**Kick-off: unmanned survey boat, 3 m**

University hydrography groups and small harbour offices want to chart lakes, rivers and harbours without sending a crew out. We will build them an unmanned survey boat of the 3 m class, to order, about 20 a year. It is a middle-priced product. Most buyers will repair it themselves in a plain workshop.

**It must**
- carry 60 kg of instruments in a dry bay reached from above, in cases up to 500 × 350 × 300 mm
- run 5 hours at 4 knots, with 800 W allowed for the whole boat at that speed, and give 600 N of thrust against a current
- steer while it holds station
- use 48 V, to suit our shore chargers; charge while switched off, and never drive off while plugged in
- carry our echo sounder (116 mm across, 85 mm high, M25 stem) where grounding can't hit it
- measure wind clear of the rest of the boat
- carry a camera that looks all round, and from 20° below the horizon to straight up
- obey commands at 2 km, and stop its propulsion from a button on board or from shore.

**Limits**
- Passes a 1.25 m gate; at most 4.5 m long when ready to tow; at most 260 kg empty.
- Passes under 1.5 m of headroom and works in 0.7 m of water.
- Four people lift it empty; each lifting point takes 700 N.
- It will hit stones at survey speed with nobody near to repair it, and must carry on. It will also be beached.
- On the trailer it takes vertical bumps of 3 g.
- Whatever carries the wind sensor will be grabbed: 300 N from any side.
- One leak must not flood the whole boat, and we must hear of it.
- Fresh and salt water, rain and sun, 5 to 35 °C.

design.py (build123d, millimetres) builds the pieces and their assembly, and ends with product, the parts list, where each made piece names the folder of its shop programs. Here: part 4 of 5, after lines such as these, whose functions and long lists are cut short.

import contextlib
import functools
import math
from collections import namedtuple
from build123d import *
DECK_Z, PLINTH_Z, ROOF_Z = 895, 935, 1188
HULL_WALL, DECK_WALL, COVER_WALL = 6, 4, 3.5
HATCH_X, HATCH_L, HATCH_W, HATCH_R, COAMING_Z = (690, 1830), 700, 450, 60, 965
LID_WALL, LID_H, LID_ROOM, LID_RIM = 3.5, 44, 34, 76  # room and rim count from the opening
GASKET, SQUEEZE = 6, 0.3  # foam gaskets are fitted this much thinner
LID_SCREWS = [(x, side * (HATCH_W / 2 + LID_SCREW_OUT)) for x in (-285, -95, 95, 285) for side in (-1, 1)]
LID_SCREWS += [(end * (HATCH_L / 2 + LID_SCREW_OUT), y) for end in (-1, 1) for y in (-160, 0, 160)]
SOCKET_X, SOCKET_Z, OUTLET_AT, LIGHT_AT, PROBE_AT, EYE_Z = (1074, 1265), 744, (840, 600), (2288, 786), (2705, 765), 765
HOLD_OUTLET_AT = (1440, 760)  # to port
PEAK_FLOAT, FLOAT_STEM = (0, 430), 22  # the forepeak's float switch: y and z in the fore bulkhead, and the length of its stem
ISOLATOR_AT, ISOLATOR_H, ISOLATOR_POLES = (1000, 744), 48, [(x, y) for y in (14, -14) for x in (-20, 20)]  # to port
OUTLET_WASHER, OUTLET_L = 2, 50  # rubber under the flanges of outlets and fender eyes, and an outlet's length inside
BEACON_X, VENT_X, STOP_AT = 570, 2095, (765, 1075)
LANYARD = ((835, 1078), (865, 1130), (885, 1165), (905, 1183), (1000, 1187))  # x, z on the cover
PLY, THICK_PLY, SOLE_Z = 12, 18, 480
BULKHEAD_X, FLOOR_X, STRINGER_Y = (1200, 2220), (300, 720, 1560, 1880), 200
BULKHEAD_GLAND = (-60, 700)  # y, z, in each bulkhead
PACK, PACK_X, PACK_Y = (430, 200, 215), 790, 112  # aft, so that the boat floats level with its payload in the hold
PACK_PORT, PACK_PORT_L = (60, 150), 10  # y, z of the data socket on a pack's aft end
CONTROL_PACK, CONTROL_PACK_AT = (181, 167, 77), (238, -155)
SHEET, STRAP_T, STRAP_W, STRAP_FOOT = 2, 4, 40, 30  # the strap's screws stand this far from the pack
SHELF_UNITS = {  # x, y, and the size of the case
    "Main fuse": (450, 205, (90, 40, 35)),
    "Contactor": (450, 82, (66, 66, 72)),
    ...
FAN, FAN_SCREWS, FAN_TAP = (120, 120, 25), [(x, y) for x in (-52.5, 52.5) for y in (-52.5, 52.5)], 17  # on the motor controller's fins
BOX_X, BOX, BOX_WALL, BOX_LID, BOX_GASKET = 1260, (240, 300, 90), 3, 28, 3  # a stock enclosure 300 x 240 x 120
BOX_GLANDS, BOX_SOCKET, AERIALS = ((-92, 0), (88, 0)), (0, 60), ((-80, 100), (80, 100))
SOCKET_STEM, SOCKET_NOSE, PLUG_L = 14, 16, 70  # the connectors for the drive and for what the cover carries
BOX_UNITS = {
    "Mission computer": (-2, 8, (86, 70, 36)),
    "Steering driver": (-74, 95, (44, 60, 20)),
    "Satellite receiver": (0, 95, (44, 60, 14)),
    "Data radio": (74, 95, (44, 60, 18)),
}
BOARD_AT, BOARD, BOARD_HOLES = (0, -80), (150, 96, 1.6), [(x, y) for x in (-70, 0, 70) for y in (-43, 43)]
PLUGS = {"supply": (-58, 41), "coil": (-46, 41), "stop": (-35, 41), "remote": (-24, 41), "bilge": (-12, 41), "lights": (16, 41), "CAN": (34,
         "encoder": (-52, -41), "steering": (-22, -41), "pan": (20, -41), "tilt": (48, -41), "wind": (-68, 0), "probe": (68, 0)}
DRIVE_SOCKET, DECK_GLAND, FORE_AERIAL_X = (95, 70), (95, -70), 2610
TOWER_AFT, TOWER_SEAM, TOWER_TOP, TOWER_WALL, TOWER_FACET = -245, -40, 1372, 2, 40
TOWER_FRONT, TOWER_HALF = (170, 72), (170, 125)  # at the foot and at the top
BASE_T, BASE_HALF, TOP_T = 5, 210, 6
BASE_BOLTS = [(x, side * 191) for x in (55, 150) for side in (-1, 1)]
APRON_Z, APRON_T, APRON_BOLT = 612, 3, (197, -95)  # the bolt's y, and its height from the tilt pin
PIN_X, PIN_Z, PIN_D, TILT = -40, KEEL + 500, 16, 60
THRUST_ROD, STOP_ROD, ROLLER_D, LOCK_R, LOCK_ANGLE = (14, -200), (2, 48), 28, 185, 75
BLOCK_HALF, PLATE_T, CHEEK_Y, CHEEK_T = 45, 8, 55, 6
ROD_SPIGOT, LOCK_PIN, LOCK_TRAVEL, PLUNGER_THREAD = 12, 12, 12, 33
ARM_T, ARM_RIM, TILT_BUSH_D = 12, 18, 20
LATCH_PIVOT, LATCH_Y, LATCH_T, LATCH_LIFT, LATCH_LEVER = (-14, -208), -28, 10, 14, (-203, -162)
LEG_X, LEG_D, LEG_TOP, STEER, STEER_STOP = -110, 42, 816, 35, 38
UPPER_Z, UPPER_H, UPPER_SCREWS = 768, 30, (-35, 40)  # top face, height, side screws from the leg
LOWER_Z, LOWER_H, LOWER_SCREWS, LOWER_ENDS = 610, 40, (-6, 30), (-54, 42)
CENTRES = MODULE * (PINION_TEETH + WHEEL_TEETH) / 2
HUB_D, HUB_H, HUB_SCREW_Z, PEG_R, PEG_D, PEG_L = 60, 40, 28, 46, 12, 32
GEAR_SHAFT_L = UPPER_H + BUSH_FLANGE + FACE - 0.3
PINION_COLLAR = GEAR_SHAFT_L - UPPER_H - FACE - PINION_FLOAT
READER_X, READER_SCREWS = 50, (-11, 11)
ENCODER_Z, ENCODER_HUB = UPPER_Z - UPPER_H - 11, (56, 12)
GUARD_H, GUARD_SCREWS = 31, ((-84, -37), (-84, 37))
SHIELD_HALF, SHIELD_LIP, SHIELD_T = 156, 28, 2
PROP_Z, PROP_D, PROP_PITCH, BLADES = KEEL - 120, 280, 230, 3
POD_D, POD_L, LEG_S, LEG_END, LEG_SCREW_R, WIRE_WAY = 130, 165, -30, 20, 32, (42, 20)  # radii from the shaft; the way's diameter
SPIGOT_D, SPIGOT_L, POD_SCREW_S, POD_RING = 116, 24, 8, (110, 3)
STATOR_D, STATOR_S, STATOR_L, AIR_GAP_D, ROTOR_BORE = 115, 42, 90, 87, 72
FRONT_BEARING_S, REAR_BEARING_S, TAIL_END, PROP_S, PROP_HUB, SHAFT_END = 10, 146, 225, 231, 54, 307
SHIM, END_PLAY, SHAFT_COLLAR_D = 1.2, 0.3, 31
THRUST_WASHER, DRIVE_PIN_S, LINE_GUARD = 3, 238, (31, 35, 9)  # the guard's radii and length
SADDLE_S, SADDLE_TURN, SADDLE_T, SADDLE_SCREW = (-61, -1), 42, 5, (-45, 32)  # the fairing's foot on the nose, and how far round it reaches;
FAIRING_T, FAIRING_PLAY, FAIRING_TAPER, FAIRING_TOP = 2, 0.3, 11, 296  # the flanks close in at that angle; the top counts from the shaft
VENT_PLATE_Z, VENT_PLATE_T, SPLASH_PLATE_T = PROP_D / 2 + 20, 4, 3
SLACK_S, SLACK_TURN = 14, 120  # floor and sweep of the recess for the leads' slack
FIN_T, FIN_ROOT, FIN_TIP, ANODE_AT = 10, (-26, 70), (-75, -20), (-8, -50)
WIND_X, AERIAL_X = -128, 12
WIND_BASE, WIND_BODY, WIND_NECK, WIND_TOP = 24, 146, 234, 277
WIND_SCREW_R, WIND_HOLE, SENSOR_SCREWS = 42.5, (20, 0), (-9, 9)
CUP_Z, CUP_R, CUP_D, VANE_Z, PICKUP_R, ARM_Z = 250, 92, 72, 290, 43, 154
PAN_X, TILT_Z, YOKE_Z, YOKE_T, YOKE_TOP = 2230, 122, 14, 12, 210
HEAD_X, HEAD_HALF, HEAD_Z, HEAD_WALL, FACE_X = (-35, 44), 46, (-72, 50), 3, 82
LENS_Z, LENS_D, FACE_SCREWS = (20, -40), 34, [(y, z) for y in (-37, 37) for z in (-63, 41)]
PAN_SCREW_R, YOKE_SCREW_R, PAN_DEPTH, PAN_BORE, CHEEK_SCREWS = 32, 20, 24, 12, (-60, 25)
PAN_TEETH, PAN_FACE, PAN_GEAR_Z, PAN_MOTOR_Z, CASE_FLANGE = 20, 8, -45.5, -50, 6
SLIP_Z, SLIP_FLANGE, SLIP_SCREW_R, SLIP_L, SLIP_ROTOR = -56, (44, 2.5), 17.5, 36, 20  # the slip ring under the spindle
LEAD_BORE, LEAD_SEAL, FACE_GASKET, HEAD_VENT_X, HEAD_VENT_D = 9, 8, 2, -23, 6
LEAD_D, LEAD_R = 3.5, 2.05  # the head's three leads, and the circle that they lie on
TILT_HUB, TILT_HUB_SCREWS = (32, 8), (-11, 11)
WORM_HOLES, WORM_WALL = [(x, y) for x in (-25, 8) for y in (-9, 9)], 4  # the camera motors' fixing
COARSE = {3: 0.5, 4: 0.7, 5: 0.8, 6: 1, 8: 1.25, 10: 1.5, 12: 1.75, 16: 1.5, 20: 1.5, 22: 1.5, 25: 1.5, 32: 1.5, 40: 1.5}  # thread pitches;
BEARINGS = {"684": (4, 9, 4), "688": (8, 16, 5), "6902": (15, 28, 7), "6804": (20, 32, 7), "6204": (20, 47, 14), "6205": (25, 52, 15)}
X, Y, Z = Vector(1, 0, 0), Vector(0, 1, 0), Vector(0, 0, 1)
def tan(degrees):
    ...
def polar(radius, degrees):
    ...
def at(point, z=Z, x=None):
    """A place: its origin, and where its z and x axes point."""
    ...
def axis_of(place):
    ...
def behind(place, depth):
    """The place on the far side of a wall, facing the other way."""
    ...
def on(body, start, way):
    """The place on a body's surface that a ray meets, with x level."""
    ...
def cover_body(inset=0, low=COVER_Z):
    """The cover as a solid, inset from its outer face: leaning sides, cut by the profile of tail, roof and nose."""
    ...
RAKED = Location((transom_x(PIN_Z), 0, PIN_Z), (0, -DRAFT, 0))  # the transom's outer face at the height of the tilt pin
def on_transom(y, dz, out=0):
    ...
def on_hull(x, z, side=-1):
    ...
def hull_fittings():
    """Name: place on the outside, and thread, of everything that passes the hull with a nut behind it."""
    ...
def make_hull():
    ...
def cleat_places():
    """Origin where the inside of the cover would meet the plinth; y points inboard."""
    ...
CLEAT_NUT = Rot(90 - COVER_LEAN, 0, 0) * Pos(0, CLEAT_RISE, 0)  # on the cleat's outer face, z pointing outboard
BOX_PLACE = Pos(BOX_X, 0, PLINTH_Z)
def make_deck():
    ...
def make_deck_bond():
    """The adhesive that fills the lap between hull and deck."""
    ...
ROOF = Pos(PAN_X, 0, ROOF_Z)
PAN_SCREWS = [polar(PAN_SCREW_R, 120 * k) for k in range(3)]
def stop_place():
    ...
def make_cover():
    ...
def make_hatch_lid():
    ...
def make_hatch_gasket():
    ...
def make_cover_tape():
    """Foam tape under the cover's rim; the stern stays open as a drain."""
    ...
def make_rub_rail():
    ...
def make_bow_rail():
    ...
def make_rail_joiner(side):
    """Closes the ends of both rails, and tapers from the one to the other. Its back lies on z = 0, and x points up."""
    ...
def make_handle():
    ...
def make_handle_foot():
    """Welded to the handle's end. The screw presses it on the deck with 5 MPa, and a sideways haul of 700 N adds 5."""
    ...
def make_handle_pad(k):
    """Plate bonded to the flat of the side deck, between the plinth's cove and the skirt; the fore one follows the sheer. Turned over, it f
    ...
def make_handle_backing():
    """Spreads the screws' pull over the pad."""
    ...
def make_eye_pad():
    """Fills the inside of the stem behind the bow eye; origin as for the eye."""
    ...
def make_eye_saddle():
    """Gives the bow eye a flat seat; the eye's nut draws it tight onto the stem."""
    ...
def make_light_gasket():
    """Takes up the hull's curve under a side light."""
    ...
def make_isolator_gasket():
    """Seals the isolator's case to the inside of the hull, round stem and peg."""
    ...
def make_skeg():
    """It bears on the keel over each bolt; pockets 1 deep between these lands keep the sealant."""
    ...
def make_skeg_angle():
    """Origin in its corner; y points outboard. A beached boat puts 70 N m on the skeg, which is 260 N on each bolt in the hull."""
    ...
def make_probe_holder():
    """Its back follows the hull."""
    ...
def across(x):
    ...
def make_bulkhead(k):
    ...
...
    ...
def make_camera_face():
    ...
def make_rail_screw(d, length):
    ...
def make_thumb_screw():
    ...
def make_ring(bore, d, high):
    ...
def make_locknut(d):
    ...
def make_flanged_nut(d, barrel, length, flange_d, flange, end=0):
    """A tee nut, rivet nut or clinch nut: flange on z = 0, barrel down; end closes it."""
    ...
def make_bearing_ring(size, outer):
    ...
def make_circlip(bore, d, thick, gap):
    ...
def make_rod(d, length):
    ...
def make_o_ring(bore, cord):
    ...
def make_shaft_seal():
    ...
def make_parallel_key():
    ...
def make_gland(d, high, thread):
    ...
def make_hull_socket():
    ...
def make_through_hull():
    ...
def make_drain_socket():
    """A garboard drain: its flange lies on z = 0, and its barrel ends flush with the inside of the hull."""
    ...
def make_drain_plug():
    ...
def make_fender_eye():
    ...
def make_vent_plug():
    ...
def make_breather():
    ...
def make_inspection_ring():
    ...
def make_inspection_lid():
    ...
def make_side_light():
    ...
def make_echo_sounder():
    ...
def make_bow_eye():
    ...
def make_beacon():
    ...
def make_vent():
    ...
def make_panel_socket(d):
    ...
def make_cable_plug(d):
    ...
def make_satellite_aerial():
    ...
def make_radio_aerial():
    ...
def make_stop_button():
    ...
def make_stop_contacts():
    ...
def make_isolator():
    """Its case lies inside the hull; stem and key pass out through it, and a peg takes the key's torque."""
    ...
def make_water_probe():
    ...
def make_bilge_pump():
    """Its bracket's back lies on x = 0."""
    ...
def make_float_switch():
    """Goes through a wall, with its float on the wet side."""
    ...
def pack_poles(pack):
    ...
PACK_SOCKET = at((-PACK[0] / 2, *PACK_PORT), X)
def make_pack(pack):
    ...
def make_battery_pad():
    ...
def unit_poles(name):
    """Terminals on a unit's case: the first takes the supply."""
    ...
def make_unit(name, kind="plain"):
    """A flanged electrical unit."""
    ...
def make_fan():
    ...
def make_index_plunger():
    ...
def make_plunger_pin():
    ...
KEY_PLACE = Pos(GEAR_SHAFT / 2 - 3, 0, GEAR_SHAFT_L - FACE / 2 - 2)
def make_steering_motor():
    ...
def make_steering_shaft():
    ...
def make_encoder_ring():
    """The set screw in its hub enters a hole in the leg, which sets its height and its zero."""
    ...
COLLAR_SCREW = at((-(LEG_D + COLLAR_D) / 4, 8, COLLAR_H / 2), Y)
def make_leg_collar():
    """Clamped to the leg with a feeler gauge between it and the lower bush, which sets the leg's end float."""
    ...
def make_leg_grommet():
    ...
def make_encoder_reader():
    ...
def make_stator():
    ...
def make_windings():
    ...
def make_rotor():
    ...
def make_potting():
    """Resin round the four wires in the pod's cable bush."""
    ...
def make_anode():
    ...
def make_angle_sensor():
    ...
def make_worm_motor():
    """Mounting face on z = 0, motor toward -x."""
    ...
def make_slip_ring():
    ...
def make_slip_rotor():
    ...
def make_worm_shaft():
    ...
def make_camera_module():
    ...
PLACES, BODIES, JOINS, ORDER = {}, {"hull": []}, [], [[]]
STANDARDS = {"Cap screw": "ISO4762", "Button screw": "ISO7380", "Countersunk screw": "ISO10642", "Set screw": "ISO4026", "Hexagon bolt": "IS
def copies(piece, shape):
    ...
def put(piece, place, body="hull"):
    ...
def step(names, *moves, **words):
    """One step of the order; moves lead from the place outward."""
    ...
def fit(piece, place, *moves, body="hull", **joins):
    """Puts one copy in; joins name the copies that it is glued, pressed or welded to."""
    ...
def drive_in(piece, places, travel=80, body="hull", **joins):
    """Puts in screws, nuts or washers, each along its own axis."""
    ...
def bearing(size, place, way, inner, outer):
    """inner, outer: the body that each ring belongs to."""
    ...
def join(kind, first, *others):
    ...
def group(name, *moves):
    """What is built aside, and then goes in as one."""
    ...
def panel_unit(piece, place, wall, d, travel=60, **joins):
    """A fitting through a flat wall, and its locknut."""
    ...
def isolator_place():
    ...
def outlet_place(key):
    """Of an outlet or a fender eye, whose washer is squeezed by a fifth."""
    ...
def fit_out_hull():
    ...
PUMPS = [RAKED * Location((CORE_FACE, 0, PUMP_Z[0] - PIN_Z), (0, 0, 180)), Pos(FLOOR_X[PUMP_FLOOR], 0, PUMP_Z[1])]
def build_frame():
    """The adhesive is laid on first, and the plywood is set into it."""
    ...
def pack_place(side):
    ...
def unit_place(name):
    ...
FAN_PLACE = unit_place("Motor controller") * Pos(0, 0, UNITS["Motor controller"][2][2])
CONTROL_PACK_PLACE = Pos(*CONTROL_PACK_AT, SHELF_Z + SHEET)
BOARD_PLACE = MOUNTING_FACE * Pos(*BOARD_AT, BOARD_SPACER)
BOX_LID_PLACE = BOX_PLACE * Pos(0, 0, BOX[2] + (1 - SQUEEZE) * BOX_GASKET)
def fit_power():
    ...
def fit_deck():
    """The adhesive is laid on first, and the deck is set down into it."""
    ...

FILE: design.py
def build_pod():
    def along(s):
        return POD * Pos(0, 0, s)

    housing = fit("Pod housing", POD, body="leg")
    step([stack := put("Stator", along(STATOR_S), "leg"), put("Stator windings", along(STATOR_S), "leg")], X * 160)
    join("glue", stack, housing)
    with group("tail", -X * 180):
        tail = fit("Pod tail", POD, body="leg")
        with group("rotor", X * 200):
            shaft = fit("Propeller shaft", POD, body="propeller")
            hub = fit("Rotor hub", POD, X * 150, body="propeller", press=shaft)  # shrunk on
            fit("Rotor", along(STATOR_S - 2), X * 150, body="propeller", glue=hub)
            for size, s, way in (("6205", REAR_BEARING_S, -170), ("6204", FRONT_BEARING_S, 40)):
                join("press", shaft, bearing(size, along(s), X * way, "propeller", "leg")[0])
        for s in (SEAL_S, SEAL_S + 7):  # both lips face the water, with grease between them
            fit("Shaft seal", along(s), -X * 120, body="leg", press=tail)
        step([ring := put("Pod O-ring", along(POD_L - sum(RING_S) / 2), "leg")], in_place="opened")
        join("press", ring, tail)  # stretched into its groove
    with group("nose", X * 60):
        nose = fit("Pod nose", POD, body="leg")
        fin = at((LEG_X, FIN_T / 2, PROP_Z - POD_R), -Y, X)
        fit("Pod fin", fin, -Z * 40, body="leg")
        drive_in("Cap screw M6x30", [POD * place for place in FIN_SCREWS], body="leg")
        leg = fit("Leg", Pos(LEG_X, 0, LEG_Z), Z * 80, body="leg", glue=nose)
        drive_in("Set screw M8x20", [POD * place for place in LEG_SCREWS], body="leg")
        bush = fit("Cable bush", POD * Pos(WIRE_WAY[0], 0, BUSH_S), -X * 60, body="leg", glue=nose)
        step([potting := put("Potting", POD, "leg")], in_place="poured")
        join("glue", potting, bush)
        fit("Bearing shim", along(FRONT_BEARING_S - SHIM), -X * 40, body="leg")  # picked for the end play
        step([ring := put("Pod O-ring", along(sum(RING_S) / 2), "leg")], in_place="opened")
        join("press", ring, nose)  # stretched into its groove
    drive_in("Countersunk screw M5x16", [POD * place for place in pod_screws()], body="leg")  # in bare threads, which bond nose, housing and tail
    drive_in("Anode", [anode := fin * Pos(*ANODE_AT, FIN_T)], body="leg")
    drive_in("Nut M8", [behind(anode, FIN_T)], body="leg")
    drive_in("Washer M16", [along(PROP_S - THRUST_WASHER)], 120, "propeller")
    fit("Drive pin", POD * at((-20, 0, DRIVE_PIN_S), X), -Z * 60, body="propeller")
    fit("Propeller", along(PROP_S), -X * 120, body="propeller")
    drive_in("Washer M12", [along(PROP_S + PROP_HUB)], body="propeller")
    drive_in("Nut M12", [along(PROP_S + PROP_HUB + 2.5)], body="propeller")
    with group("fairing", Z * 620):  # TIG welded and coated on the bench
        fairing = fit("Leg fairing", Pos(LEG_X, 0, PROP_Z), body="leg")
        fit("Ventilation plate", Pos(LEG_X, 0, PROP_Z + VENT_PLATE_Z), Z * 150, body="leg", weld=fairing)
        fit("Splash plate", Pos(LEG_X, 0, PROP_Z + FAIRING_TOP), Z * 30, body="leg", weld=fairing)
        fit("Fairing foot", POD, -Z * 30, body="leg", weld=fairing)
    drive_in("Countersunk screw M5x16", [POD * place for place in saddle_screws(POD_R + SADDLE_T - 0.2)], 40, "leg")
    fit("Leg collar", collar := Pos(LEG_X, 0, COLLAR_Z), Z * 300, body="leg", clamp=leg)
    drive_in("Cap screw M8x20", [collar * COLLAR_SCREW], body="leg")
    return leg


UPPER = Pos(LEG_X, 0, UPPER_Z)
GEAR_MOTOR = UPPER * Pos(-CENTRES, 0, -UPPER_H)
LOCK_ARM = at((PIN_X, -CHEEK_OUT, PIN_Z), -Y, X)
LATCH = at((PIN_X, LATCH_Y + LATCH_T / 2, PIN_Z), -Y, X)
LATCH_AXIS, ROLLER = (at((PIN_X + dx, 0, PIN_Z + dz), Y) for dx, dz in (LATCH_PIVOT, THRUST_ROD))
PLUNGER = at((PIN_X + LOCK[0], -BLOCK_HALF - PLATE_T - 1 - PLUNGER_THREAD, PIN_Z + LOCK[1]), -Y)  # its thread ends 1 from the swivel plate


def build_swivel(leg):
    with group("lower block", Z * 280):
        block = fit("Lower block", Pos(LEG_X, 0, LOWER_Z), body="swivel")
        drive_in("Leg bush", [at((LEG_X, 0, LOWER_Z - LOWER_H), -Z)], body="swivel", press=block)
    fit("Encoder ring", ring := Pos(LEG_X, 0, ENCODER_Z), Z * 120, body="leg")
    drive_in("Set screw M5x10", [ring * ENCODER_SCREW * Pos(0, 0, -0.5)], body="leg")
    with group("upper block", Z * 140):
        block = fit("Upper block", UPPER, body="swivel")
        drive_in("Leg bush", [UPPER], body="swivel", press=block)
        fit("Stop peg", UPPER * Pos(PEG_R, 0, -PEG_L / 2), Z * 40, body="swivel", press=block)
        step([put("Steering motor", GEAR_MOTOR, "swivel"), shaft := put("Steering motor shaft", GEAR_MOTOR, "pinion")], -Z * 80)
        inner, outer = bearing("6902", UPPER * Pos(-CENTRES, 0, -BEARINGS["6902"][2]), Z * 50, "pinion", "swivel")
        join("press", outer, block)
        join("press", inner, shaft)
        drive_in("Cap screw M6x30", [UPPER * Pos(x, y, -7) for x, y in GEARBOX_SCREWS], body="swivel")  # once the bearing has centred the motor
        fit("Parallel key", GEAR_MOTOR * KEY_PLACE, X * 10, Z * 40, body="pinion")
        fit("Pinion", UPPER * Pos(-CENTRES, 0, PINION_COLLAR), Z * 40, body="pinion")
        drive_in("Large washer M5", [end := GEAR_MOTOR * Pos(0, 0, GEAR_SHAFT_L)], body="pinion")
        drive_in("Cap screw M5x12", [end * Pos(0, 0, 1.2)], body="pinion")
    fit("Encoder reader", reader := UPPER * Pos(READER_X, 0, -UPPER_H), X * 40, body="swivel")
    drive_in("Cap screw M3x20", [behind(reader * Pos(0, y, 0), 14) for y in READER_SCREWS], 40, "swivel")
    fit("Steering wheel", wheel := Pos(LEG_X, 0, WHEEL_Z), Z * 70, body="leg")
    drive_in("Set screw M8x14", [wheel * bore.mouth * Pos(0, 0, -0.5) for bore in WHEEL_BORES], body="leg")
    fit("Leg grommet", Pos(LEG_X, 0, LEG_TOP), Z * 30, body="leg", press=leg)
    fit("Gear guard", UPPER, Z * 60, body="swivel")
    drive_in("Cap screw M4x40", [UPPER * Pos(x, y, GUARD_H) for x, y in GUARD_SCREWS], body="swivel")
    fit("Latch spring", Pos(SPRING_FOOT), Z * 6, -Y * 60, body="swivel")
    with group("latch", Z * 10, -Y * 130):
        latch = fit("Reverse latch", LATCH, body="latch")
        drive_in("Latch bush", [LATCH * LATCH_BORES[0].mouth], 30, "latch", press=latch)
        drive_in("Latch pin", [LATCH_AXIS], 50, "swivel")
    for side, piece in ((-1, "Starboard swivel plate"), (1, "Port swivel plate")):
        face = side * (BLOCK_HALF + PLATE_T)
        plate = fit(piece, at((PIN_X, max(face, side * BLOCK_HALF), PIN_Z), -Y, X), Y * side * 150, body="swivel")
        drive_in("Countersunk screw M8x20", [at((PIN_X + dx, face - side * 0.04, PIN_Z + dz), Y * side) for dx, dz in BLOCK_SCREWS], body="swivel")
        drive_in("Tilt bush", [at((PIN_X, face, PIN_Z), Y * side)], body="swivel", press=plate)


def screw_to_rods(side, rods=RODS, arm=0):
    ends = [at((PIN_X + dx, side * (CHEEK_OUT + arm), PIN_Z + dz), side * Y) for dx, dz in rods]
    drive_in("Large washer M8", ends)
    drive_in(f"Cap screw M8x{30 if arm else 20}", [place * Pos(0, 0, 2) for place in ends])


def fit_brackets():
    """The brackets close on the swivel from each side, on the bench, so the tie rods line up the tilt pin's holes."""
    with group("starboard bracket", -Y * 150):
        fit("Starboard transom bracket", RAKED)
        drive_in("Tie rod", [at((PIN_X + dx, 0, PIN_Z + dz), Y) for dx, dz in RODS], 30)
        screw_to_rods(-1, [STOP_ROD])
        drive_in("Lock arm", [LOCK_ARM], 30)
        screw_to_rods(-1, [THRUST_ROD], ARM_T)
        with group("roller", Y * 130):
            roller = fit("Latch roller", ROLLER, body="roller")
            drive_in("Tilt bush", [ROLLER * Pos(0, 0, ROLLER_END), behind(ROLLER, ROLLER_END)], 20, "roller", press=roller)
    fit("Port transom bracket", RAKED, Y * 30)
    screw_to_rods(1)
    pin = fit("Tilt pin", head := LOCK_ARM * Pos(0, 0, ARM_T), -Y * 170)
    fit("Shaft circlip 16", behind(head, ROD_GRIP + 0.05), Y * 20, snap=pin)


def hang_drive():
    with group("outboard", -X * 400):
        build_swivel(build_pod())
        fit_brackets()
        fit("Spray shield", RAKED, -axis_of(RAKED) * 70, X * 300)
    bolts = [on_transom(y, dz, CHEEK_T) for y, dz in drive_bolt_spots()]
    grip = CHEEK_T + CORE_FACE + THICK_PLY
    for place, spot in zip(bolts, drive_bolt_spots()):
        shield = SHIELD_T * (spot in SHIELD_BOLTS)
        drive_in("Washer M10", [place * Pos(0, 0, shield)])
        drive_in(f"Hexagon bolt M10x{80 if shield else 70}", [place * Pos(0, 0, shield + 2)], 100)
    drive_in("Large washer M10", [behind(place, grip) for place in bolts])
    drive_in("Nut M10", [behind(place, grip + 2.5) for place in bolts])
    with group("plunger", -Y * 60):
        step([put("Index plunger", PLUNGER), put("Plunger pin", PLUNGER * Pos(0, 0, LOCK_TRAVEL), "plunger")])  # drawn back into its rest while the boat runs
        fit("Thin nut M20", LOCK_ARM * Pos(*LOCK, ARM_T), Y * 60)


def build_wind_sensor():
    def level(z, x=0):
        return WIND * Pos(x, 0, z)

    fit("Wind base", WIND, Z * 40)
    fit("Angle sensor", level(WIND_BASE), Z * 30)
    drive_in("Tapping screw 2.9x9.5", [WIND * Pos(0, y, WIND_BASE + 2) for y in SENSOR_SCREWS])
    with group("wind mast", Z * 60):
        body = fit("Wind body", WIND)
        mast = fit("Wind mast", WIND, Z * 50, press=body)
        rings = [bearing("684", level(z), Z * way, "vane", "hull") for z, way in zip(VANE_BEARINGS, (-120, 30))]
        join("glue", mast, *[outer for _, outer in rings])
        neck = fit("Wind stem", WIND, Z * 30, glue=mast)
        spindle = fit("Vane spindle", level(SPINDLE[0]), Z * 260, body="vane", glue=[inner for inner, _ in rings])
        fit("Vane magnet", level(SPINDLE[0] - 3), -Z * 30, body="vane", glue=spindle)
        drive_in("Gland M16", [WIND * WIND_GLAND])
    drive_in("Cap screw M4x40", [WIND * Pos(x, y, WIND_BASE + 8) for x, y in WIND_SCREWS], 150)
    arm = fit("Pickup arm", level(ARM_Z), Z * 170, glue=mast)
    fit("Speed pickup", level(ARM_Z, PICKUP_R), Z * 60, glue=arm)
    with group("wind cups", Z * 90):
        cups = fit("Wind cups", level(CUP_Z), body="cups")
        hub = fit("Cup hub", level(CUP_Z), Z * 50, body="cups", glue=cups)
        rings = [bearing("688", level(z), Z * way * 30, "hull", "cups") for z, way in zip(CUP_BEARINGS, (-1, 1))]
        join("glue", hub, *[outer for _, outer in rings])
        for turn in CUP_TURNS:
            fit("Magnet", WIND * Pos(*polar(PICKUP_R, turn), CUP_Z - 4.5), -Z * 20, body="cups", glue=cups)
    join("glue", neck, *[inner for inner, _ in rings])
    fit("Wind vane", level(VANE_Z), Z * 50, body="vane", glue=spindle)


def fit_pedestal():
    with group("pedestal", -X * 14, Z * 420):
        base = fit("Pedestal base", Pos(0, 0, DECK_Z))
        cowls = [fit("Aft cowl", Pos(), Z * 30, weld=base), fit("Front cowl", Pos(), Z * 500, weld=[base, "Aft cowl-1"])]  # TIG seams and stitches
        top = fit("Pedestal top", Pos(0, 0, TOWER_TOP), Z * 30, weld=cowls)
        aprons = [fit(piece, RAKED, -Z * 30, weld=base) for piece in ("Starboard apron", "Port apron")]
        for side, apron in zip((-1, 1), aprons):
            fit("Apron guard", Pos(TOWER_AFT, side * (TOWER_HALF[0] - APRON_T / 2), APRON_Z), -Z * 30, glue=apron)
        panel_unit("Satellite aerial", TOWER * Pos(AERIAL_X, 0, 0), TOP_T, 16)
        fit("Small cable bush", WIND * Pos(*WIND_HOLE, -TOP_T), Z * 20, glue=top)
        build_wind_sensor()
    bolts = [Pos(x, y, TOWER_Z) for x, y in BASE_BOLTS] + [on_transom(side * APRON_BOLT[0], APRON_BOLT[1], APRON_T) for side in (-1, 1)]
    drive_in("Thick washer M8", bolts)
    drive_in("Cap screw M8x30", [place * Pos(0, 0, 4) for place in bolts])


HEAD = ROOF * Pos(0, 0, TILT_Z)


def screw_on_motor(motor, body):
    drive_in("Countersunk screw M3x8", [motor * Pos(x, y, WORM_WALL - 0.04) for x, y in WORM_HOLES], body=body)


def seal_leads(place, wall, body):
    step([seal := put("Lead seal", place, body)], in_place="poured")
    join("glue", seal, wall)


def build_camera():
    gear, pinion, motor = ROOF * Pos(0, 0, PAN_GEAR_Z), ROOF * PAN_PINION, ROOF * PAN_MOTOR
    with group("pan bearing", Z * 70):
        spindle = fit("Pan spindle", ROOF, body="yoke")  # its flange lies on the anvil, and each bearing is pressed on by its inner ring
        upper = bearing("6804", ROOF * Pos(0, 0, PAN_BEARINGS[0]), -Z * 60, "yoke", "hull")
        housing = fit("Pan housing", ROOF, -Z * 60)
        lower = bearing("6804", ROOF * Pos(0, 0, PAN_BEARINGS[1]), -Z * 40, "yoke", "hull")
        join("press", spindle, upper[0], lower[0])
        join("glue", housing, upper[1], lower[1])  # retaining compound
        fit("Shaft circlip 20", ROOF * Pos(0, 0, -PAN_DEPTH - 1.25), -Z * 40, body="yoke", snap=spindle)
        liner = fit("Spindle liner", gear, Z * 70, body="yoke", glue=spindle)
        fit("Pan gear", gear, -Z * 30, body="yoke")
        drive_in("Set screw M4x10", [gear * at((16.8, 0, PAN_FACE / 2), X)], 20, "yoke")  # set with thread lock
    join("glue", housing, "Cover-1")  # bedded in sealant
    with group("pan drive", -Z * 70):
        fit("Pan case", ROOF)
        step([put("Camera motor", motor), put("Camera motor shaft", pinion * Pos(0, 0, PAN_MOTOR_Z - PAN_GEAR_Z), "pan pinion")], -Z * 30)
        screw_on_motor(motor, "hull")
        with group("pan pinion", Z * 60):
            fit("Pan pinion", pinion, body="pan pinion")
            drive_in("Set screw M4x6", [pinion * at((8.5, 0, PAN_FACE / 2), X)], 20, "pan pinion")
    screws = [behind(ROOF * Pos(x, y, 0), COVER_WALL + CASE_FLANGE) for x, y in PAN_SCREWS]
    drive_in("Washer M5", screws)
    drive_in("Cap screw M5x16", [place * Pos(0, 0, 1) for place in screws])
    step([put("Slip ring", slip := ROOF * Pos(0, 0, SLIP_Z)), rotor := put("Slip ring rotor", slip, "yoke")], -Z * 40)
    join("glue", rotor, liner)
    drive_in("Tapping screw 2.9x9.5", [behind(slip * Pos(x, y, 0), SLIP_FLANGE[1]) for x, y in SLIP_SCREWS])
    yoke = fit("Camera yoke", ROOF, Z * 30, body="yoke")
    join("glue", yoke, spindle)  # bedded in sealant
    seal_leads(ROOF * Pos(0, 0, YOKE_Z + 1), yoke, "yoke")
    drive_in("Cap screw M4x12", [ROOF * Pos(x, y, YOKE_Z + 6) for x, y in YOKE_SCREWS], body="yoke")
    hub, motor = ROOF * HUB_PLACE, HEAD * TILT_MOTOR
    with group("camera head", Y * 130):
        head = fit("Camera head", HEAD, body="head")
        step([case := put("Camera motor", motor, "head"), put("Camera motor shaft", motor, "yoke")], Y * 20, X * 100)
        join("glue", case, head)  # bedded in sealant round the shaft's hole
        screw_on_motor(motor, "head")
        drive_in("Tilt hub", [hub], 20, "yoke")
        drive_in("Set screw M4x10", [hub * at((12.5, 0, TILT_HUB[1] / 2), X)], 20, "yoke")
        seal_leads(HEAD * at((0, HEAD_HALF + 3, 0), Y, X), head, "head")
        drive_in("Vent plug", [HEAD * at((HEAD_VENT_X, 0, HEAD_Z[0]), -Z)], 20, "head", glue=head)  # bedded in sealant
        drive_in("Face gasket", [HEAD * Location(across(HEAD_X[1]))], 20, "head", glue=head)
        face = fit("Camera face", HEAD, X * 30, body="head")
        drive_in("Tapping screw 2.9x13", [HEAD * at((FACE_SEAT, y, z), X) for y, z in FACE_SCREWS], body="head")
        drive_in("Camera module", [HEAD * at((FACE_X, 0, z), X) for z in LENS_Z], body="head", glue=face)
    drive_in("Countersunk screw M3x10", [hub * Pos(0, y, YOKE_T - 0.04) for y in TILT_HUB_SCREWS], body="yoke")
    with group("yoke cheek", Y * 40):
        cheek = fit("Yoke cheek", ROOF, body="yoke")
        drive_in("Tilt bush", [ROOF * behind(TILT_AXIS, -CHEEK_IN)], 20, "yoke", press=cheek)
    drive_in("Tapping screw 4.2x25", [ROOF * at((x, CHEEK_IN + YOKE_T, YOKE_Z + 5), Y) for x in CHEEK_SCREWS], body="yoke")


def close_up():
    for hatch in HATCH_X:
        fit("Hatch gasket", Pos(hatch, 0, PLINTH_Z), Z * 60, glue="Deck-1")
        fit("Hatch lid", lid := Pos(hatch, 0, PLINTH_Z + (1 - SQUEEZE) * GASKET), Z * 60)
        drive_in("Thumb screw", [lid * Pos(x, y, LID_WALL) for x, y in LID_SCREWS])
    fit("Cover tape", Pos(0, 0, PLINTH_Z), Z * 260, glue="Deck-1")
    drive_in("Cover plug", [BOX_PLACE * BOX_SIDE], 30)
    with group("cover", Z * 300):
        fit("Cover", Pos())
        panel_unit("Beacon", Pos(BEACON_X, 0, ROOF_Z), COVER_WALL, 16, glue="Cover-1")  # bedded in sealant
        panel_unit("Vent", Pos(VENT_X, 0, ROOF_Z), COVER_WALL, 16)
        panel_unit("Stop button", stop_place(), COVER_WALL, 22)
        fit("Stop button contacts", stop_place(), -axis_of(stop_place()) * 30)
        build_camera()
    drive_in("Button screw M5x10", [place * CLEAT_NUT * Pos(0, 0, COVER_WALL) for place in cleat_places()])


def lay_out():
    for stage in (fit_out_hull, build_frame, hang_drive, fit_power, fit_deck, fit_pedestal, close_up):
        stage()


# ---------------------------------------------------------------- cables

RED, BLACK, GREY, BLUE = "#b3241c rubber", "black rubber", "grey rubber", "#23406e rubber"
STRANDS = [polar(9, 45 * k) for k in range(8)] + [(2.5, 0), (-2.5, 0)]  # places in a gland M32
LOOM_Y, LOOM_Z, BOX_Z = -245, 850, PLINTH_Z + 80  # the looms pass beside the hatches
ALLEY_Y = 240


def lead(d, colour, *corners):
    """A cable with each corner rounded; a name among the corners is the body that the following ones lie on."""
    body, points = "hull", []
    for corner in corners:
        if isinstance(corner, str):
            body = corner
        else:
            points.append((body, Vector(corner)))
    runs = [b - a for (_, a), (_, b) in zip(points, points[1:])]
    through = [(*points[0], runs[0])]
    room = [run.length * (0.95 if k in (0, len(runs) - 1) else 0.49) for k, run in enumerate(runs)]
    for k, ((body, corner), before, after) in enumerate(zip(points[1:], runs, runs[1:])):
        reach = min(3.3 * d * tan(before.get_angle(after) / 2) + 1, *room[k : k + 2])
        through += [(body, corner - before.normalized() * reach, before), (body, corner + after.normalized() * reach, after)]
    through.append((*points[-1], runs[-1]))
    return {"d": d, "finish": colour, "through": [[body, [round(v, 2) for v in point], [round(v, 4) for v in way.normalized()]] for body, point, way in through]}


def strand(loom, u, v):
    """The corners of one cable in a loom, at (u, v) from its middle."""
    loom = [Vector(corner) for corner in loom]
    ways = [(b - a).normalized() for a, b in zip(loom, loom[1:])]
    aside, corners = X * u + X.cross(ways[0]) * v, []
    for corner, before, after in zip(loom, ways[:1] + ways, ways + ways[-1:]):
        mitre = (before + after).normalized()
        corners.append(corner + aside - before * (aside.dot(mitre) / before.dot(mitre)))
        aside -= mitre * (2 * aside.dot(mitre))
    return corners


def rise(point, z):
    return [point, Vector(point.X, point.Y, z)]


def fall(point, z):
    return rise(point, z)[::-1]


def hop(d, colour, start, end, z):
    return lead(d, colour, *rise(start, z), *fall(end, z))


def into(place, depth, run=50):
    """The last corners of a cable that enters a fitting from behind."""
    return [(place * Pos(0, 0, -depth - more)).position for more in (run, 0)]


def poles(name):
    return [(unit_place(name) * Pos(x, y, z + 8)).position for x, y, z in unit_poles(name)]


def cell_poles(place, pack):
    return [(place * Pos(x, y, z + 10)).position for x, y, z in pack_poles(pack)]


def plug(name, along=0):
    x, y = PLUGS[name]
    return (BOARD_PLACE * Pos(x + along * bool(y), y + along * (not y), BOARD[2] + 7)).position


PUMP_TOPS = [(place * Pos(-38, 0, 88)).position for place in PUMPS]
SOCKET_BACK, PLUG_TOP = (Vector(*DRIVE_SOCKET, DECK_Z + z) for z in (-SOCKET_STEM, PLUG_L))


def into_hold(k):
    """Through the gland in the aft bulkhead."""
    return [Vector(BULKHEAD_X[0] + x, *BULKHEAD_GLAND) + (0, *STRANDS[k]) for x in (-60, 100)]


def alley(side, z, x):
    """Between the packs and the buoyancy blocks, forward to x."""
    return [Vector(end, side * ALLEY_Y, z) for end in (PACK_X - 260, x)]


def power_cables():
    """48 V on 25 mm2, as far as the fuse of each branch; from there, and from the 12 V battery's own fuse, on 2.5 mm2."""
    (plus, minus), (plus_2, minus_2) = ([pole + Z * 4 for pole in cell_poles(pack_place(side), PACK)] for side in (1, -1))
    fuse, contactor, controller, shunt, converter, charger, block, charge_fuse, steering_fuse, relay, pump_fuses = map(poles, SHELF_UNITS)
    battery, socket = cell_poles(CONTROL_PACK_PLACE, CONTROL_PACK), hull_fittings()["charge socket"][0]
    isolator = [into(behind(isolator_place() * Pos(x, y, 0), 0), ISOLATOR_H, 70) for x, y in ISOLATOR_POLES]
    cables = [lead(9, colour, pole, *fall(end, pole.Z)) for colour, pole, end in ((RED, plus, fuse[0]), (BLACK, minus, shunt[0]))]
    cables += [lead(d, RED, *rise(start, z), *alley(1, z, way[0].X), *way) for d, start, z, way in zip((9, 9, 4, 4), (fuse[1], contactor[0], battery[0], block[0]), (712, 640, 690, 675), isolator)]
    links = ((RED, fuse[1], charge_fuse[0]), (RED, contactor[2], controller[0]), (RED, contactor[2], steering_fuse[0]), (BLACK, shunt[1], controller[1]))
    cables += [hop(9, colour, a, b, 625) for colour, a, b in links]
    cables += [lead(9, colour, a, a + (ahead, 0, z), b + (ahead, 0, z), b) for colour, a, b, ahead, z in ((RED, plus_2, plus, 60, 6), (BLACK, minus_2, minus, 110, 24))]
    cables += [hop(4, BLACK, battery[1], block[1], 620), hop(4, RED, charge_fuse[1], relay[0], 605)]
    for x, z, way in ((-1.6, 588, rise(relay[3], 588)), (1.6, 596, [*rise(contactor[1], 596), (505, 30, 596)])):  # the coil's lead runs over the switch in the charge socket
        cables.append(lead(2.5, RED, *way, *alley(-1, z, SOCKET_X[0]), *into(socket * Pos(x, -4, 0), 22, 80)))
    cables += [hop(2.5, RED, charge_fuse[2], shunt[2], 600), hop(3, GREY, controller[6], shunt[2], 610)]
    cables += [lead(3, GREY, *rise(shunt[2], way[0].Z), *way) for way in (into(pack_place(side) * PACK_SOCKET, PACK_PORT_L, 30) for side in (-1, 1))]
    cables += [lead(3, GREY, *rise(relay[4], 626), *alley(-1, 626, SOCKET_X[0]), *into(socket * Pos(0, 4, 0), 22, 80))]  # the pilot pair
    pump, hold_pump = PUMP_TOPS
    for k, colour in enumerate((RED, BLACK)):
        z, aside = 600 + 8 * k, 3 - 6 * k
        cables += [hop(4, colour, (steering_fuse[1], shunt[1])[k], converter[k], z - 10), hop(4, colour, (charge_fuse[3], shunt[1])[k], charger[k], z + 60), hop(4, colour, charger[2 + k], battery[k], z + 32)]
        cables += [lead(4, colour, *rise((relay[2], shunt[1])[k], z + 10), *alley(-1, z + 10, SOCKET_X[0]), *into(socket * Pos(aside, 0, 0), 22, 80))]
        cables += [hop(4, colour, battery[k], pump_fuses[k], z + 14), hop(4, colour, pump_fuses[2 + k], pump + Y * 3 * aside, z - 30)]
        cables += [lead(4, colour, *rise(pump_fuses[2 + k], z + 100), *alley(-1, z + 100, 1040), *into_hold(4 * k), *fall(hold_pump + Y * 3 * aside, 690))]
        cables += [hop(2.5, colour, block[2 + k], (FAN_PLACE * Pos(30 + aside, -57, FAN[2])).position, z + 4)]
    for place, key, z in zip(PUMPS, ("outlet", "hold outlet"), (780, HOLD_OUTLET_AT[1])):  # the bilge hoses rise well over the waterline
        outlet, (spout, knee) = into(outlet_place(key), OUTLET_L, 120), [(place * Pos(-38, y, 24)).position for y in (60, 148)]
        over = [(knee.X, knee.Y, z), *fall(outlet[0], z)] if key == "outlet" else [(outlet[0].X, knee.Y, z), outlet[0]]
        cables += [lead(25, GREY, spout, knee, *over, outlet[1])]
    loop = [(LEG_X, 0, LEG_TOP + 14), (LEG_X, 0, 1130), (*DRIVE_SOCKET, 1130), PLUG_TOP]
    for k, (pole, colour, (d, u, v)) in enumerate(zip(controller[2:], (RED, BLUE, BLACK, GREY), POD_WIRES)):
        corners, winding = strand(loop, u, -v)[::-1], POD * Pos(*polar(49, SLACK_TURN - 12 + 7 * k), STATOR_S - 7)
        cables.append(lead(d, colour, *rise(pole, 640), *fall(SOCKET_BACK + (u, v, 0), 760)))
        cables.append(lead(d, colour, *corners[:3], "leg", corners[3], *wire_way(u, v)[1:], winding.position))
    return cables


def aft_cables():
    """From the control box to the power shelf and to the pedestal."""
    box, deck = (BOX_X + BOX_GLANDS[0][0], 0), DECK_GLAND
    loom = [(*box, BOX_Z), (*box, LOOM_Z), (1100, LOOM_Y, LOOM_Z), (560, LOOM_Y, LOOM_Z), (220, LOOM_Y, LOOM_Z), (*deck, 800), (*deck, 1050)]
    ways = [strand(loom, *spot) for spot in STRANDS]
    computer, driver, receiver, _ = map(poles, BOX_UNITS)
    block, converter, coil = poles("Fuse block"), poles("Steering converter"), [poles("Charge relay")[1], poles("Contactor")[3]]
    cables = []
    for k, start, ends in ((6, plug("supply"), block[2:]), (0, computer[3], block[2:]), (2, driver[0], converter[2:]), (7, plug("coil"), coil), (5, plug("CAN"), poles("Motor controller")[6:])):
        fork = sum(ends, Vector()) / len(ends)
        fork = Vector(fork.X, fork.Y, 700)
        cables.append(lead(5, GREY, *rise(start, BOX_Z), *ways[k][:4], *(fall(ends[0], 700) if len(ends) == 1 else [fork + Z * 50, fork])))
        cables += [lead(2.5, colour, fork, fork - Z * 12, end + Z * 30, end) for colour, end in zip((RED, BLACK), ends) if len(ends) > 1]
    motor = (GEAR_MOTOR * Pos(0, 120, -1)).position
    reader, window = (UPPER * Pos(READER_X, 0, -UPPER_H - 14)).position, Vector(LEG_X - 2, 38, 660)
    to_motor = [(motor.X, 100, 1050), "swivel", *fall(motor, 790)]
    to_reader = [(-150, 80, 1040), "swivel", (-130, 95, 800), (-130, 95, window.Z), window + Y * 30, window, *fall(reader, 690)]
    for d, colour, start, k, aside, onward in ((5, BLACK, driver[2], 3, Y * 12, to_motor), (4, GREY, plug("encoder"), 4, -X * 12, to_reader)):
        cables.append(lead(d, colour, *rise(start, BOX_Z), *ways[k][:5], *fall(SOCKET_BACK + aside, 800)))
        cables.append(lead(d, colour, *rise(PLUG_TOP + aside, onward[0][2]), *onward))
    hole, gland = (WIND * Pos(*WIND_HOLE, 0)).position, (WIND * WIND_GLAND).position
    sensor, pickup = (WIND * Pos(4, -15, WIND_BASE + 1)).position, (WIND * Pos(PICKUP_R + 1, 0, ARM_Z)).position
    cables.append(lead(3, GREY, *rise(plug("wind", 2.5), BOX_Z), *ways[8], hole + (0, -2, -120), hole + (0, -2, 60), *fall(sensor, hole.Z + 60)))
    cables.append(lead(4, BLACK, *rise(plug("wind", -2.5), BOX_Z), *ways[9], hole + (0, 2, -120), (hole.X, 2, gland.Z), *rise(gland + X * 57, pickup.Z - 26), *fall(pickup, pickup.Z - 26)))
    return cables + [lead(4, BLACK, *rise(receiver[2], BOX_Z), *ways[1], *into(TOWER * Pos(AERIAL_X, 0, 0), 18, 90))]


def fore_cables():
    box, fittings = (BOX_X + BOX_GLANDS[1][0], 0), hull_fittings()
    loom = [(*box, BOX_Z), (*box, LOOM_Z), (1420, LOOM_Y, LOOM_Z), (2060, LOOM_Y, LOOM_Z), *((BULKHEAD_X[1] + x, *BULKHEAD_GLAND) for x in (-80, 110))]
    ways = [strand(loom, *spot) for spot in STRANDS]
    computer, _, receiver, _ = map(poles, BOX_UNITS)
    cables = [lead(5, BLACK, *rise(computer[0], BOX_Z), *ways[4][:2], *into(fittings["sounder"][0], 28, 150))]
    cables += [lead(5, BLUE, *rise(computer[1], BOX_Z), *ways[3][:2], (1270, -300, 800), *into(fittings["data socket"][0], 22))]
    for k, side in ((1, "starboard"), (7, "port")):
        cables.append(lead(4, GREY, *rise(plug("lights", -2.5 if k == 1 else 0), BOX_Z), *ways[k], *into(fittings[f"{side} light"][0], 22)))
    for k, along, way, top in ((2, -2.5, (alley(-1, 716, 1040) + into_hold(2))[::-1], PUMP_TOPS[0]), (5, 2.5, [], PUMP_TOPS[1])):  # each float switch reports to the board
        cables.append(lead(3, BLUE, *rise(plug("bilge", along), BOX_Z), *ways[k][:2], *way, *fall(top - X * 12, 660)))
    peak = into(at((BULKHEAD_X[1] + PLY, *PEAK_FLOAT), X), FLOAT_STEM, 20)  # the forepeak's, from the hold's side of the bulkhead
    cables.append(lead(3, BLUE, *rise(plug("bilge"), BOX_Z), *ways[8][:4], (peak[0].X, LOOM_Y, LOOM_Z), *peak))
    cables.append(lead(5, BLACK, *rise(plug("probe"), BOX_Z), *ways[0], *into(on_hull(*PROBE_AT) * Pos(-15, 0, 0), -20, 110)))
    return cables + [lead(4, BLACK, *rise(receiver[0], BOX_Z), *ways[6], *into(Pos(FORE_AERIAL_X, 0, PLINTH_Z), 18, 120))]

def cover_cables():
    """Inside the control box, and from its plug to what the cover carries."""
    side = BOX_PLACE * BOX_SIDE
    computer, driver, receiver, radio = map(poles, BOX_UNITS)
    cables = [hop(3, GREY, a, b, BOX_Z + 8) for a, b in ((plug("computer"), computer[1]), (plug("steering"), driver[1]), *zip(computer[2:], receiver[1::2]), *zip(computer[:2], radio[::3]))]
    cables += [hop(3, RED, plug("remote"), radio[4], BOX_Z + 4)]
    cables += [lead(3, BLACK, *rise(pole, BOX_Z - 10), *into(BOX_LID_PLACE * Pos(*spot, BOX_LID), 14, 20)) for pole, spot in zip((radio[2], radio[1]), AERIALS)]

    for k, start in ((4, plug("stop")), (3, plug("lights", 2.5)), (0, plug("pan")), (1, plug("tilt")), (7, computer[2]), (6, computer[3])):
        near = strand([(side * Pos(0, 0, z)).position for z in (-50, -SOCKET_STEM)], *STRANDS[k])
        z = near[0].Z + 14
        cables.append(lead(3.5, GREY, *rise(start, z), *[(start.X + 25, -60, z), near[0] + Y * 35] * (start.Y < -100), *near))

    def bight(k, way, end):
        """From the plug, first away and then back to x = end: slack to lift the cover and unplug it."""
        start = (side * Pos(0, 0, PLUG_L)).position
        return strand([start, *(start + spot for spot in ((0, -40, 0), (-way * 170, -40, 15), (-way * 170, -110, 15), (way * 200, -110, 15))), (end, -200, 1010)], *STRANDS[k])

    cables += [lead(4, RED, *bight(4, -1, 900), *into(stop_place(), 47))]
    cables += [lead(4, GREY, *bight(3, -1, 850), *into(Pos(BEACON_X, 0, ROOF_Z), 18, 90))]
    cables += [lead(4, GREY, *bight(0, 1, 1900), *into(ROOF * PAN_MOTOR * at((0, 0, -12.5), X), 66))]
    roof, head = ROOF.position, HEAD.position
    lenses = [head + (FACE_X - 50, 0, z) for z in LENS_Z]
    loop = [roof + (0, y, z) for y, z in ((0, SLIP_Z + SLIP_ROTOR), (0, 36), (84, 36), (84, TILT_Z), (20, TILT_Z))]
    ends = [[head + (0, 5, -30), head + (0, -17, -30)], *([lens - X * 24, lens] for lens in lenses[::-1])]
    for k, (u, v), inside in zip((1, 6, 7), HEAD_LEADS, ends):  # each camera has its own lead to the computer's switch
        *over, entry = strand(loop, u, v)
        cables.append(lead(LEAD_D, BLACK, *bight(k, 1, 1900), *into(ROOF * Pos(u, v, SLIP_Z), SLIP_L, 70)))
        cables.append(lead(LEAD_D, BLACK, "yoke", *over, "head", entry, *inside))
    lying = [(on(cover_body(), (x, -700, z), Y) * Pos(0, 0, 3.5)).position for x, z in LANYARD]
    cables.append(lead(3, "#8a4a4a rubber", (stop_place() * Pos(9, 0, 15)).position, *lying))  # the stop button's lanyard
    return cables


def wiring():
    return power_cables() + aft_cables() + fore_cables() + cover_cables()

# ---------------------------------------------------------------- product


def made(folder, material, finish):
    return {"folder": folder, "material": material, "finish": finish}


def bought(name, finish, grams, material, *threads, **words):
    return {"bought": name, "finish": finish, "grams": grams, "material": material, **({"threads": list(threads)} if threads else {}), **words}


def male(d, length):
    return {"male": True, "d": d, "pitch": COARSE[d], "from": [0, 0, 0], "to": [0, 0, -length]}


def female(d, start, end):
    return {"male": False, "d": d, "pitch": COARSE[d], "from": list(start), "to": list(end)}


def stainless(standard):
    return {"bought": standard, "finish": "stainless steel"}


def screws():
    """The standard's name for each screw that is used."""
    return {piece: stainless(piece.replace(kind, standard)) for piece in PLACES for kind, standard in STANDARDS.items() if piece.startswith(kind)}


def hinge(name, on, moves, point, axis, **words):
    return {"name": name, "type": "hinge", "on": on, "moves": moves, "at": list(point), "axis": list(axis), **words}


if __name__ == "__main__":
    lay_out()
    assembly = Compound(children=[
        *copies("Hull", make_hull()),  # Hull
        *copies("Deck", make_deck()),  # Deck
        *copies("Cover", make_cover()),  # Cover
        *copies("Hatch lid", make_hatch_lid()),  # Hatch lid
        *copies("Skeg", make_skeg()),  # Skeg
        *copies("Skeg angle", make_skeg_angle()),  # Skeg angle
        *copies("Hatch gasket", make_hatch_gasket()),  # Hatch gasket
        *copies("Light gasket", make_light_gasket()),  # Light gasket
        *copies("Isolator gasket", make_isolator_gasket()),  # Isolator gasket
        *copies("Rub rail", make_rub_rail()),  # Rub rail
        *copies("Bow rail", make_bow_rail()),  # Bow rail
        *copies("Starboard rail joiner", make_rail_joiner(-1)),  # Starboard rail joiner
        *copies("Port rail joiner", make_rail_joiner(1)),  # Port rail joiner
        *copies("Handle", make_handle()),  # Handle
        *copies("Probe holder", make_probe_holder()),  # Probe holder
        *copies("Handle backing", make_handle_backing()),  # Handle backing
        *copies("Handle foot", make_handle_foot()),  # Handle foot
        *copies("Aft handle pad", make_handle_pad(0)),  # Aft handle pad
        *copies("Fore handle pad", make_handle_pad(1)),  # Fore handle pad
        *copies("Eye pad", make_eye_pad()),  # Eye pad
        *copies("Eye saddle", make_eye_saddle()),  # Eye saddle
        *copies("Lock arm", make_lock_arm()),  # Lock arm
        *copies("Tie rod", make_tie_rod()),  # Tie rod
        *copies("Reverse latch", make_reverse_latch()),  # Reverse latch
        *copies("Latch roller", make_latch_roller()),  # Latch roller
        *copies("Latch pin", make_latch_pin()),  # Latch pin
        *copies("Latch bush", make_latch_bush()),  # Latch bush
        *copies("Latch spring", make_latch_spring()),  # Latch spring
        *copies("Transom core", make_transom_core()),  # Transom core
        *copies("Drive pad", make_drive_pad()),  # Drive pad
        *copies("Deck pad", make_deck_pad()),  # Deck pad
        *copies("Power shelf", make_power_shelf()),  # Power shelf
        *copies("Payload shelf", make_payload_shelf()),  # Payload shelf
        *copies("Aft bulkhead", make_bulkhead(0)),  # Aft bulkhead
        *copies("Fore bulkhead", make_bulkhead(1)),  # Fore bulkhead
        *copies("Stern floor", make_floor(0)),  # Stern floor
        *copies("Aft floor", make_floor(1)),  # Aft floor
        *copies("Mid floor", make_floor(2)),  # Mid floor
        *copies("Fore floor", make_floor(3)),  # Fore floor
        *copies("Aft stringer", make_stringer(0)),  # Aft stringer
        *copies("Fore stringer", make_stringer(1)),  # Fore stringer
        *copies("Buoyancy block", make_buoyancy_block()),  # Buoyancy block
        *copies("Battery tray", make_tray(PACK, 9)),  # Battery tray
        *copies("Small battery tray", make_tray(CONTROL_PACK, 5.5)),  # Small battery tray
        *copies("Cover cleat", make_cover_cleat()),  # Cover cleat
        *copies("Battery strap", make_strap(PACK, 9, STRAP_T, 5)),  # Battery strap
        *copies("Small battery strap", make_strap(CONTROL_PACK, 5.5, SHEET, 2)),  # Small battery strap
        *copies("Control box", make_control_box()),  # Control box
        *copies("Box gasket", make_box_gasket()),  # Box gasket
        *copies("Box lid", make_box_lid()),  # Box lid
        *copies("Mounting plate", make_mounting_plate()),  # Mounting plate
        *copies("Autopilot board", make_autopilot_board()),  # Autopilot board
        *copies("Pedestal base", make_pedestal_base()),  # Pedestal base
        *copies("Pedestal top", make_pedestal_top()),  # Pedestal top
        *copies("Aft cowl", make_cowl(front=False)),  # Aft cowl
        *copies("Front cowl", make_cowl(front=True)),  # Front cowl
        *copies("Starboard apron", make_apron(-1)),  # Starboard apron
        *copies("Starboard transom bracket", make_transom_bracket(-1)),  # Starboard transom bracket
        *copies("Starboard swivel plate", make_swivel_plate(-1)),  # Starboard swivel plate
        *copies("Port apron", make_apron(1)),  # Port apron
        *copies("Port transom bracket", make_transom_bracket(1)),  # Port transom bracket
        *copies("Port swivel plate", make_swivel_plate(1)),  # Port swivel plate
        *copies("Apron guard", make_apron_guard()),  # Apron guard
        *copies("Tilt pin", make_tilt_pin()),  # Tilt pin
        *copies("Tilt bush", make_tilt_bush()),  # Tilt bush
        *copies("Leg bush", make_leg_bush()),  # Leg bush
        *copies("Upper block", make_upper_block()),  # Upper block
        *copies("Lower block", make_lower_block()),  # Lower block
        *copies("Steering wheel", make_steering_wheel()),  # Steering wheel
        *copies("Pinion", make_pinion()),  # Pinion
        *copies("Leg", make_leg()),  # Leg
        *copies("Gear guard", make_gear_guard()),  # Gear guard
        *copies("Leg fairing", make_leg_fairing()),  # Leg fairing
        *copies("Fairing foot", make_fairing_foot()),  # Fairing foot
        *copies("Ventilation plate", make_ventilation_plate()),  # Ventilation plate
        *copies("Splash plate", make_splash_plate()),  # Splash plate
        *copies("Spray shield", make_spray_shield()),  # Spray shield
        *copies("Pod nose", make_pod_nose()),  # Pod nose
        *copies("Pod housing", make_pod_housing()),  # Pod housing
        *copies("Pod tail", make_pod_tail()),  # Pod tail
        *copies("Pod fin", make_pod_fin()),  # Pod fin
        *copies("Propeller shaft", make_propeller_shaft()),  # Propeller shaft
        *copies("Rotor hub", make_rotor_hub()),  # Rotor hub
        *copies("Propeller", make_propeller()),  # Propeller
        *copies("Cup hub", make_cup_hub()),  # Cup hub
        *copies("Wind base", make_wind_base()),  # Wind base
        *copies("Wind body", make_wind_body()),  # Wind body
        *copies("Wind mast", make_wind_mast()),  # Wind mast
        *copies("Wind stem", make_wind_stem()),  # Wind stem
        *copies("Wind cups", make_wind_cups()),  # Wind cups
        *copies("Wind vane", make_wind_vane()),  # Wind vane
        *copies("Pickup arm", make_pickup_arm()),  # Pickup arm
        *copies("Camera head", make_camera_head()),  # Camera head
        *copies("Camera face", make_camera_face()),  # Camera face
        *copies("Face gasket", make_face_gasket()),  # Face gasket
        *copies("Pan housing", make_pan_housing()),  # Pan housing
        *copies("Pan spindle", make_pan_spindle()),  # Pan spindle
        *copies("Pan gear", make_pan_gear("gear")),  # Pan gear
        *copies("Pan pinion", make_pan_gear("pinion")),  # Pan pinion
        *copies("Pan case", make_pan_case()),  # Pan case
        *copies("Tilt hub", make_tilt_hub()),  # Tilt hub
        *copies("Camera yoke", make_camera_yoke()),  # Camera yoke
        *copies("Yoke cheek", make_yoke_cheek()),  # Yoke cheek
        *copies("Cover tape", make_cover_tape()),  # Cover tape
        *copies("Deck bond", make_deck_bond()),  # Deck bond
        *copies("Aft bulkhead bond", make_bulkhead_bond(0)),  # Aft bulkhead bond
        *copies("Fore bulkhead bond", make_bulkhead_bond(1)),  # Fore bulkhead bond
        *copies("Frame bed", make_frame_bed()),  # Frame bed
        *copies("Transom bed", make_transom_bed()),  # Transom bed
        *copies("Battery pad", make_battery_pad()),  # Battery pad
        *copies("Drive battery", make_pack(PACK)),  # Drive battery
        *copies("Control battery", make_pack(CONTROL_PACK)),  # Control battery
        *copies("Main fuse", make_unit("Main fuse", "plain")),  # Main fuse
        *copies("Contactor", make_unit("Contactor", "round")),  # Contactor
        *copies("Motor controller", make_unit("Motor controller", "blown")),  # Motor controller
        *copies("Fan", make_fan()),  # Fan
        *copies("Shunt", make_unit("Shunt", "plain")),  # Shunt
        *copies("Steering converter", make_unit("Steering converter", "finned")),  # Steering converter
        *copies("Charger", make_unit("Charger", "finned")),  # Charger
        *copies("Fuse block", make_unit("Fuse block", "plain")),  # Fuse block
        *copies("Charge fuse", make_unit("Charge fuse", "plain")),  # Charge fuse
        *copies("Steering fuse", make_unit("Steering fuse", "plain")),  # Steering fuse
        *copies("Charge relay", make_unit("Charge relay", "plain")),  # Charge relay
        *copies("Pump fuses", make_unit("Pump fuses", "plain")),  # Pump fuses
        *copies("Mission computer", make_unit("Mission computer", "finned")),  # Mission computer
        *copies("Steering driver", make_unit("Steering driver", "plain")),  # Steering driver
        *copies("Satellite receiver", make_unit("Satellite receiver", "plain")),  # Satellite receiver
        *copies("Data radio", make_unit("Data radio", "plain")),  # Data radio
        *copies("Bilge pump", make_bilge_pump()),  # Bilge pump
        *copies("Float switch", make_float_switch()),  # Float switch
        *copies("Gland M32", make_gland(32, 35, 20)),  # Gland M32
        *copies("Gland M16", make_gland(16, 42, 10)),  # Gland M16
        *copies("Locknut M16", make_locknut(16)),  # Locknut M16
        *copies("Locknut M22", make_locknut(22)),  # Locknut M22
        *copies("Locknut M25", make_locknut(25)),  # Locknut M25
        *copies("Locknut M32", make_locknut(32)),  # Locknut M32
        *copies("Locknut M40", make_locknut(40)),  # Locknut M40
        *copies("Hull socket", make_hull_socket()),  # Hull socket
        *copies("Charge socket", make_hull_socket()),  # Charge socket
        *copies("Through hull", make_through_hull()),  # Through hull
        *copies("Outlet washer", make_ring(25.2, 36, OUTLET_WASHER)),  # Outlet washer
        *copies("Eye washer", make_ring(16.2, 32, OUTLET_WASHER)),  # Eye washer
        *copies("Fender eye", make_fender_eye()),  # Fender eye
        *copies("Breather", make_breather()),  # Breather
        *copies("Inspection ring", make_inspection_ring()),  # Inspection ring
        *copies("Inspection lid", make_inspection_lid()),  # Inspection lid
        *copies("Drain socket", make_drain_socket()),  # Drain socket
        *copies("Drain plug", make_drain_plug()),  # Drain plug
        *copies("Side light", make_side_light()),  # Side light
        *copies("Echo sounder", make_echo_sounder()),  # Echo sounder
        *copies("Bow eye", make_bow_eye()),  # Bow eye
        *copies("Water probe", make_water_probe()),  # Water probe
        *copies("Beacon", make_beacon()),  # Beacon
        *copies("Vent", make_vent()),  # Vent
        *copies("Box socket", make_panel_socket(32)),  # Box socket
        *copies("Cover plug", make_cable_plug(32)),  # Cover plug
        *copies("Drive socket", make_panel_socket(40)),  # Drive socket
        *copies("Drive plug", make_cable_plug(40)),  # Drive plug
        *copies("Satellite aerial", make_satellite_aerial()),  # Satellite aerial
        *copies("Radio aerial", make_radio_aerial()),  # Radio aerial
        *copies("Stop button", make_stop_button()),  # Stop button
        *copies("Stop button contacts", make_stop_contacts()),  # Stop button contacts
        *copies("Isolator", make_isolator()),  # Isolator
        *copies("Cable bush", make_ring(WIRE_WAY[1] - 2, WIRE_WAY[1] - 0.1, SLACK_S - BUSH_S)),  # Cable bush
        *copies("Potting", make_potting()),  # Potting
        *copies("Spindle liner", make_ring(PAN_BORE - 2, PAN_BORE - 0.1, YOKE_Z - PAN_GEAR_Z)),  # Spindle liner
        *copies("Bearing shim", make_ring(37, 47, SHIM)),  # Bearing shim
        *copies("Small cable bush", make_ring(11, 16.4, TOP_T)),  # Small cable bush
        *copies("Index plunger", make_index_plunger()),  # Index plunger
        *copies("Plunger pin", make_plunger_pin()),  # Plunger pin
        *copies("Steering motor", make_steering_motor()),  # Steering motor
        *copies("Steering motor shaft", make_steering_shaft()),  # Steering motor shaft
        *copies("Leg grommet", make_leg_grommet()),  # Leg grommet
        *copies("Leg collar", make_leg_collar()),  # Leg collar
        *copies("Encoder ring", make_encoder_ring()),  # Encoder ring
        *copies("Encoder reader", make_encoder_reader()),  # Encoder reader
        *copies("Stator", make_stator()),  # Stator
        *copies("Stator windings", make_windings()),  # Stator windings
        *copies("Rotor", make_rotor()),  # Rotor
        *copies("Shaft seal", make_shaft_seal()),  # Shaft seal
        *copies("Pod O-ring", make_o_ring(*POD_RING)),  # Pod O-ring
        *copies("Anode", make_anode()),  # Anode
        *copies("Camera motor", make_worm_motor()),  # Camera motor
        *copies("Camera motor shaft", make_worm_shaft()),  # Camera motor shaft
        *copies("Camera module", make_camera_module()),  # Camera module
        *copies("Slip ring", make_slip_ring()),  # Slip ring
        *copies("Slip ring rotor", make_slip_rotor()),  # Slip ring rotor
        *copies("Lead seal", make_lead_seal()),  # Lead seal
        *copies("Vent plug", make_vent_plug()),  # Vent plug
        *copies("Vane spindle", make_rod(SPINDLE_D - 0.02, SPINDLE[1] - SPINDLE[0])),  # Vane spindle
        *copies("Vane magnet", make_rod(6, 3)),  # Vane magnet
        *copies("Angle sensor", make_angle_sensor()),  # Angle sensor
        *copies("Speed pickup", make_rod(12, CUP_Z - ARM_Z - 7.5)),  # Speed pickup
        *copies("Magnet", make_rod(6, 3)),  # Magnet
        *copies("Stop peg", make_rod(PEG_D, PEG_L)),  # Stop peg
        *copies("Drive pin", make_rod(5, 40)),  # Drive pin
        *copies("Bearing 684 ZZ inner ring", make_bearing_ring("684", outer=False)),  # Bearing 684 ZZ inner ring
        *copies("Bearing 684 ZZ outer ring", make_bearing_ring("684", outer=True)),  # Bearing 684 ZZ outer ring
        *copies("Bearing 688 ZZ inner ring", make_bearing_ring("688", outer=False)),  # Bearing 688 ZZ inner ring
        *copies("Bearing 688 ZZ outer ring", make_bearing_ring("688", outer=True)),  # Bearing 688 ZZ outer ring
        *copies("Bearing 6902 2RS inner ring", make_bearing_ring("6902", outer=False)),  # Bearing 6902 2RS inner ring
        *copies("Bearing 6902 2RS outer ring", make_bearing_ring("6902", outer=True)),  # Bearing 6902 2RS outer ring
        *copies("Bearing 6804 2RS inner ring", make_bearing_ring("6804", outer=False)),  # Bearing 6804 2RS inner ring
        *copies("Bearing 6804 2RS outer ring", make_bearing_ring("6804", outer=True)),  # Bearing 6804 2RS outer ring
        *copies("Bearing 6204 2RS inner ring", make_bearing_ring("6204", outer=False)),  # Bearing 6204 2RS inner ring
        *copies("Bearing 6204 2RS outer ring", make_bearing_ring("6204", outer=True)),  # Bearing 6204 2RS outer ring
        *copies("Bearing 6205 2RS inner ring", make_bearing_ring("6205", outer=False)),  # Bearing 6205 2RS inner ring
        *copies("Bearing 6205 2RS outer ring", make_bearing_ring("6205", outer=True)),  # Bearing 6205 2RS outer ring
        *copies("Shaft circlip 16", make_circlip(15.2, 19.8, 1, 3.3)),  # Shaft circlip 16
        *copies("Shaft circlip 20", make_circlip(19, 23.4, 1.2, 3.6)),  # Shaft circlip 20
        *copies("Parallel key", make_parallel_key()),  # Parallel key
        *copies("Rail screw", make_rail_screw(5, 18)),  # Rail screw
        *copies("Thumb screw", make_thumb_screw()),  # Thumb screw
        *copies("Tee nut M8", make_flanged_nut(8, 10, 13.5, 22, 1.5)),  # Tee nut M8
        *copies("Rivet nut M6", make_flanged_nut(6, 9, 16.5, 13, 1.5, end=3)),  # Rivet nut M6
        *copies("Clinch nut M5", make_flanged_nut(5, 6.4, 0.9, 8.7, 2)),  # Clinch nut M5
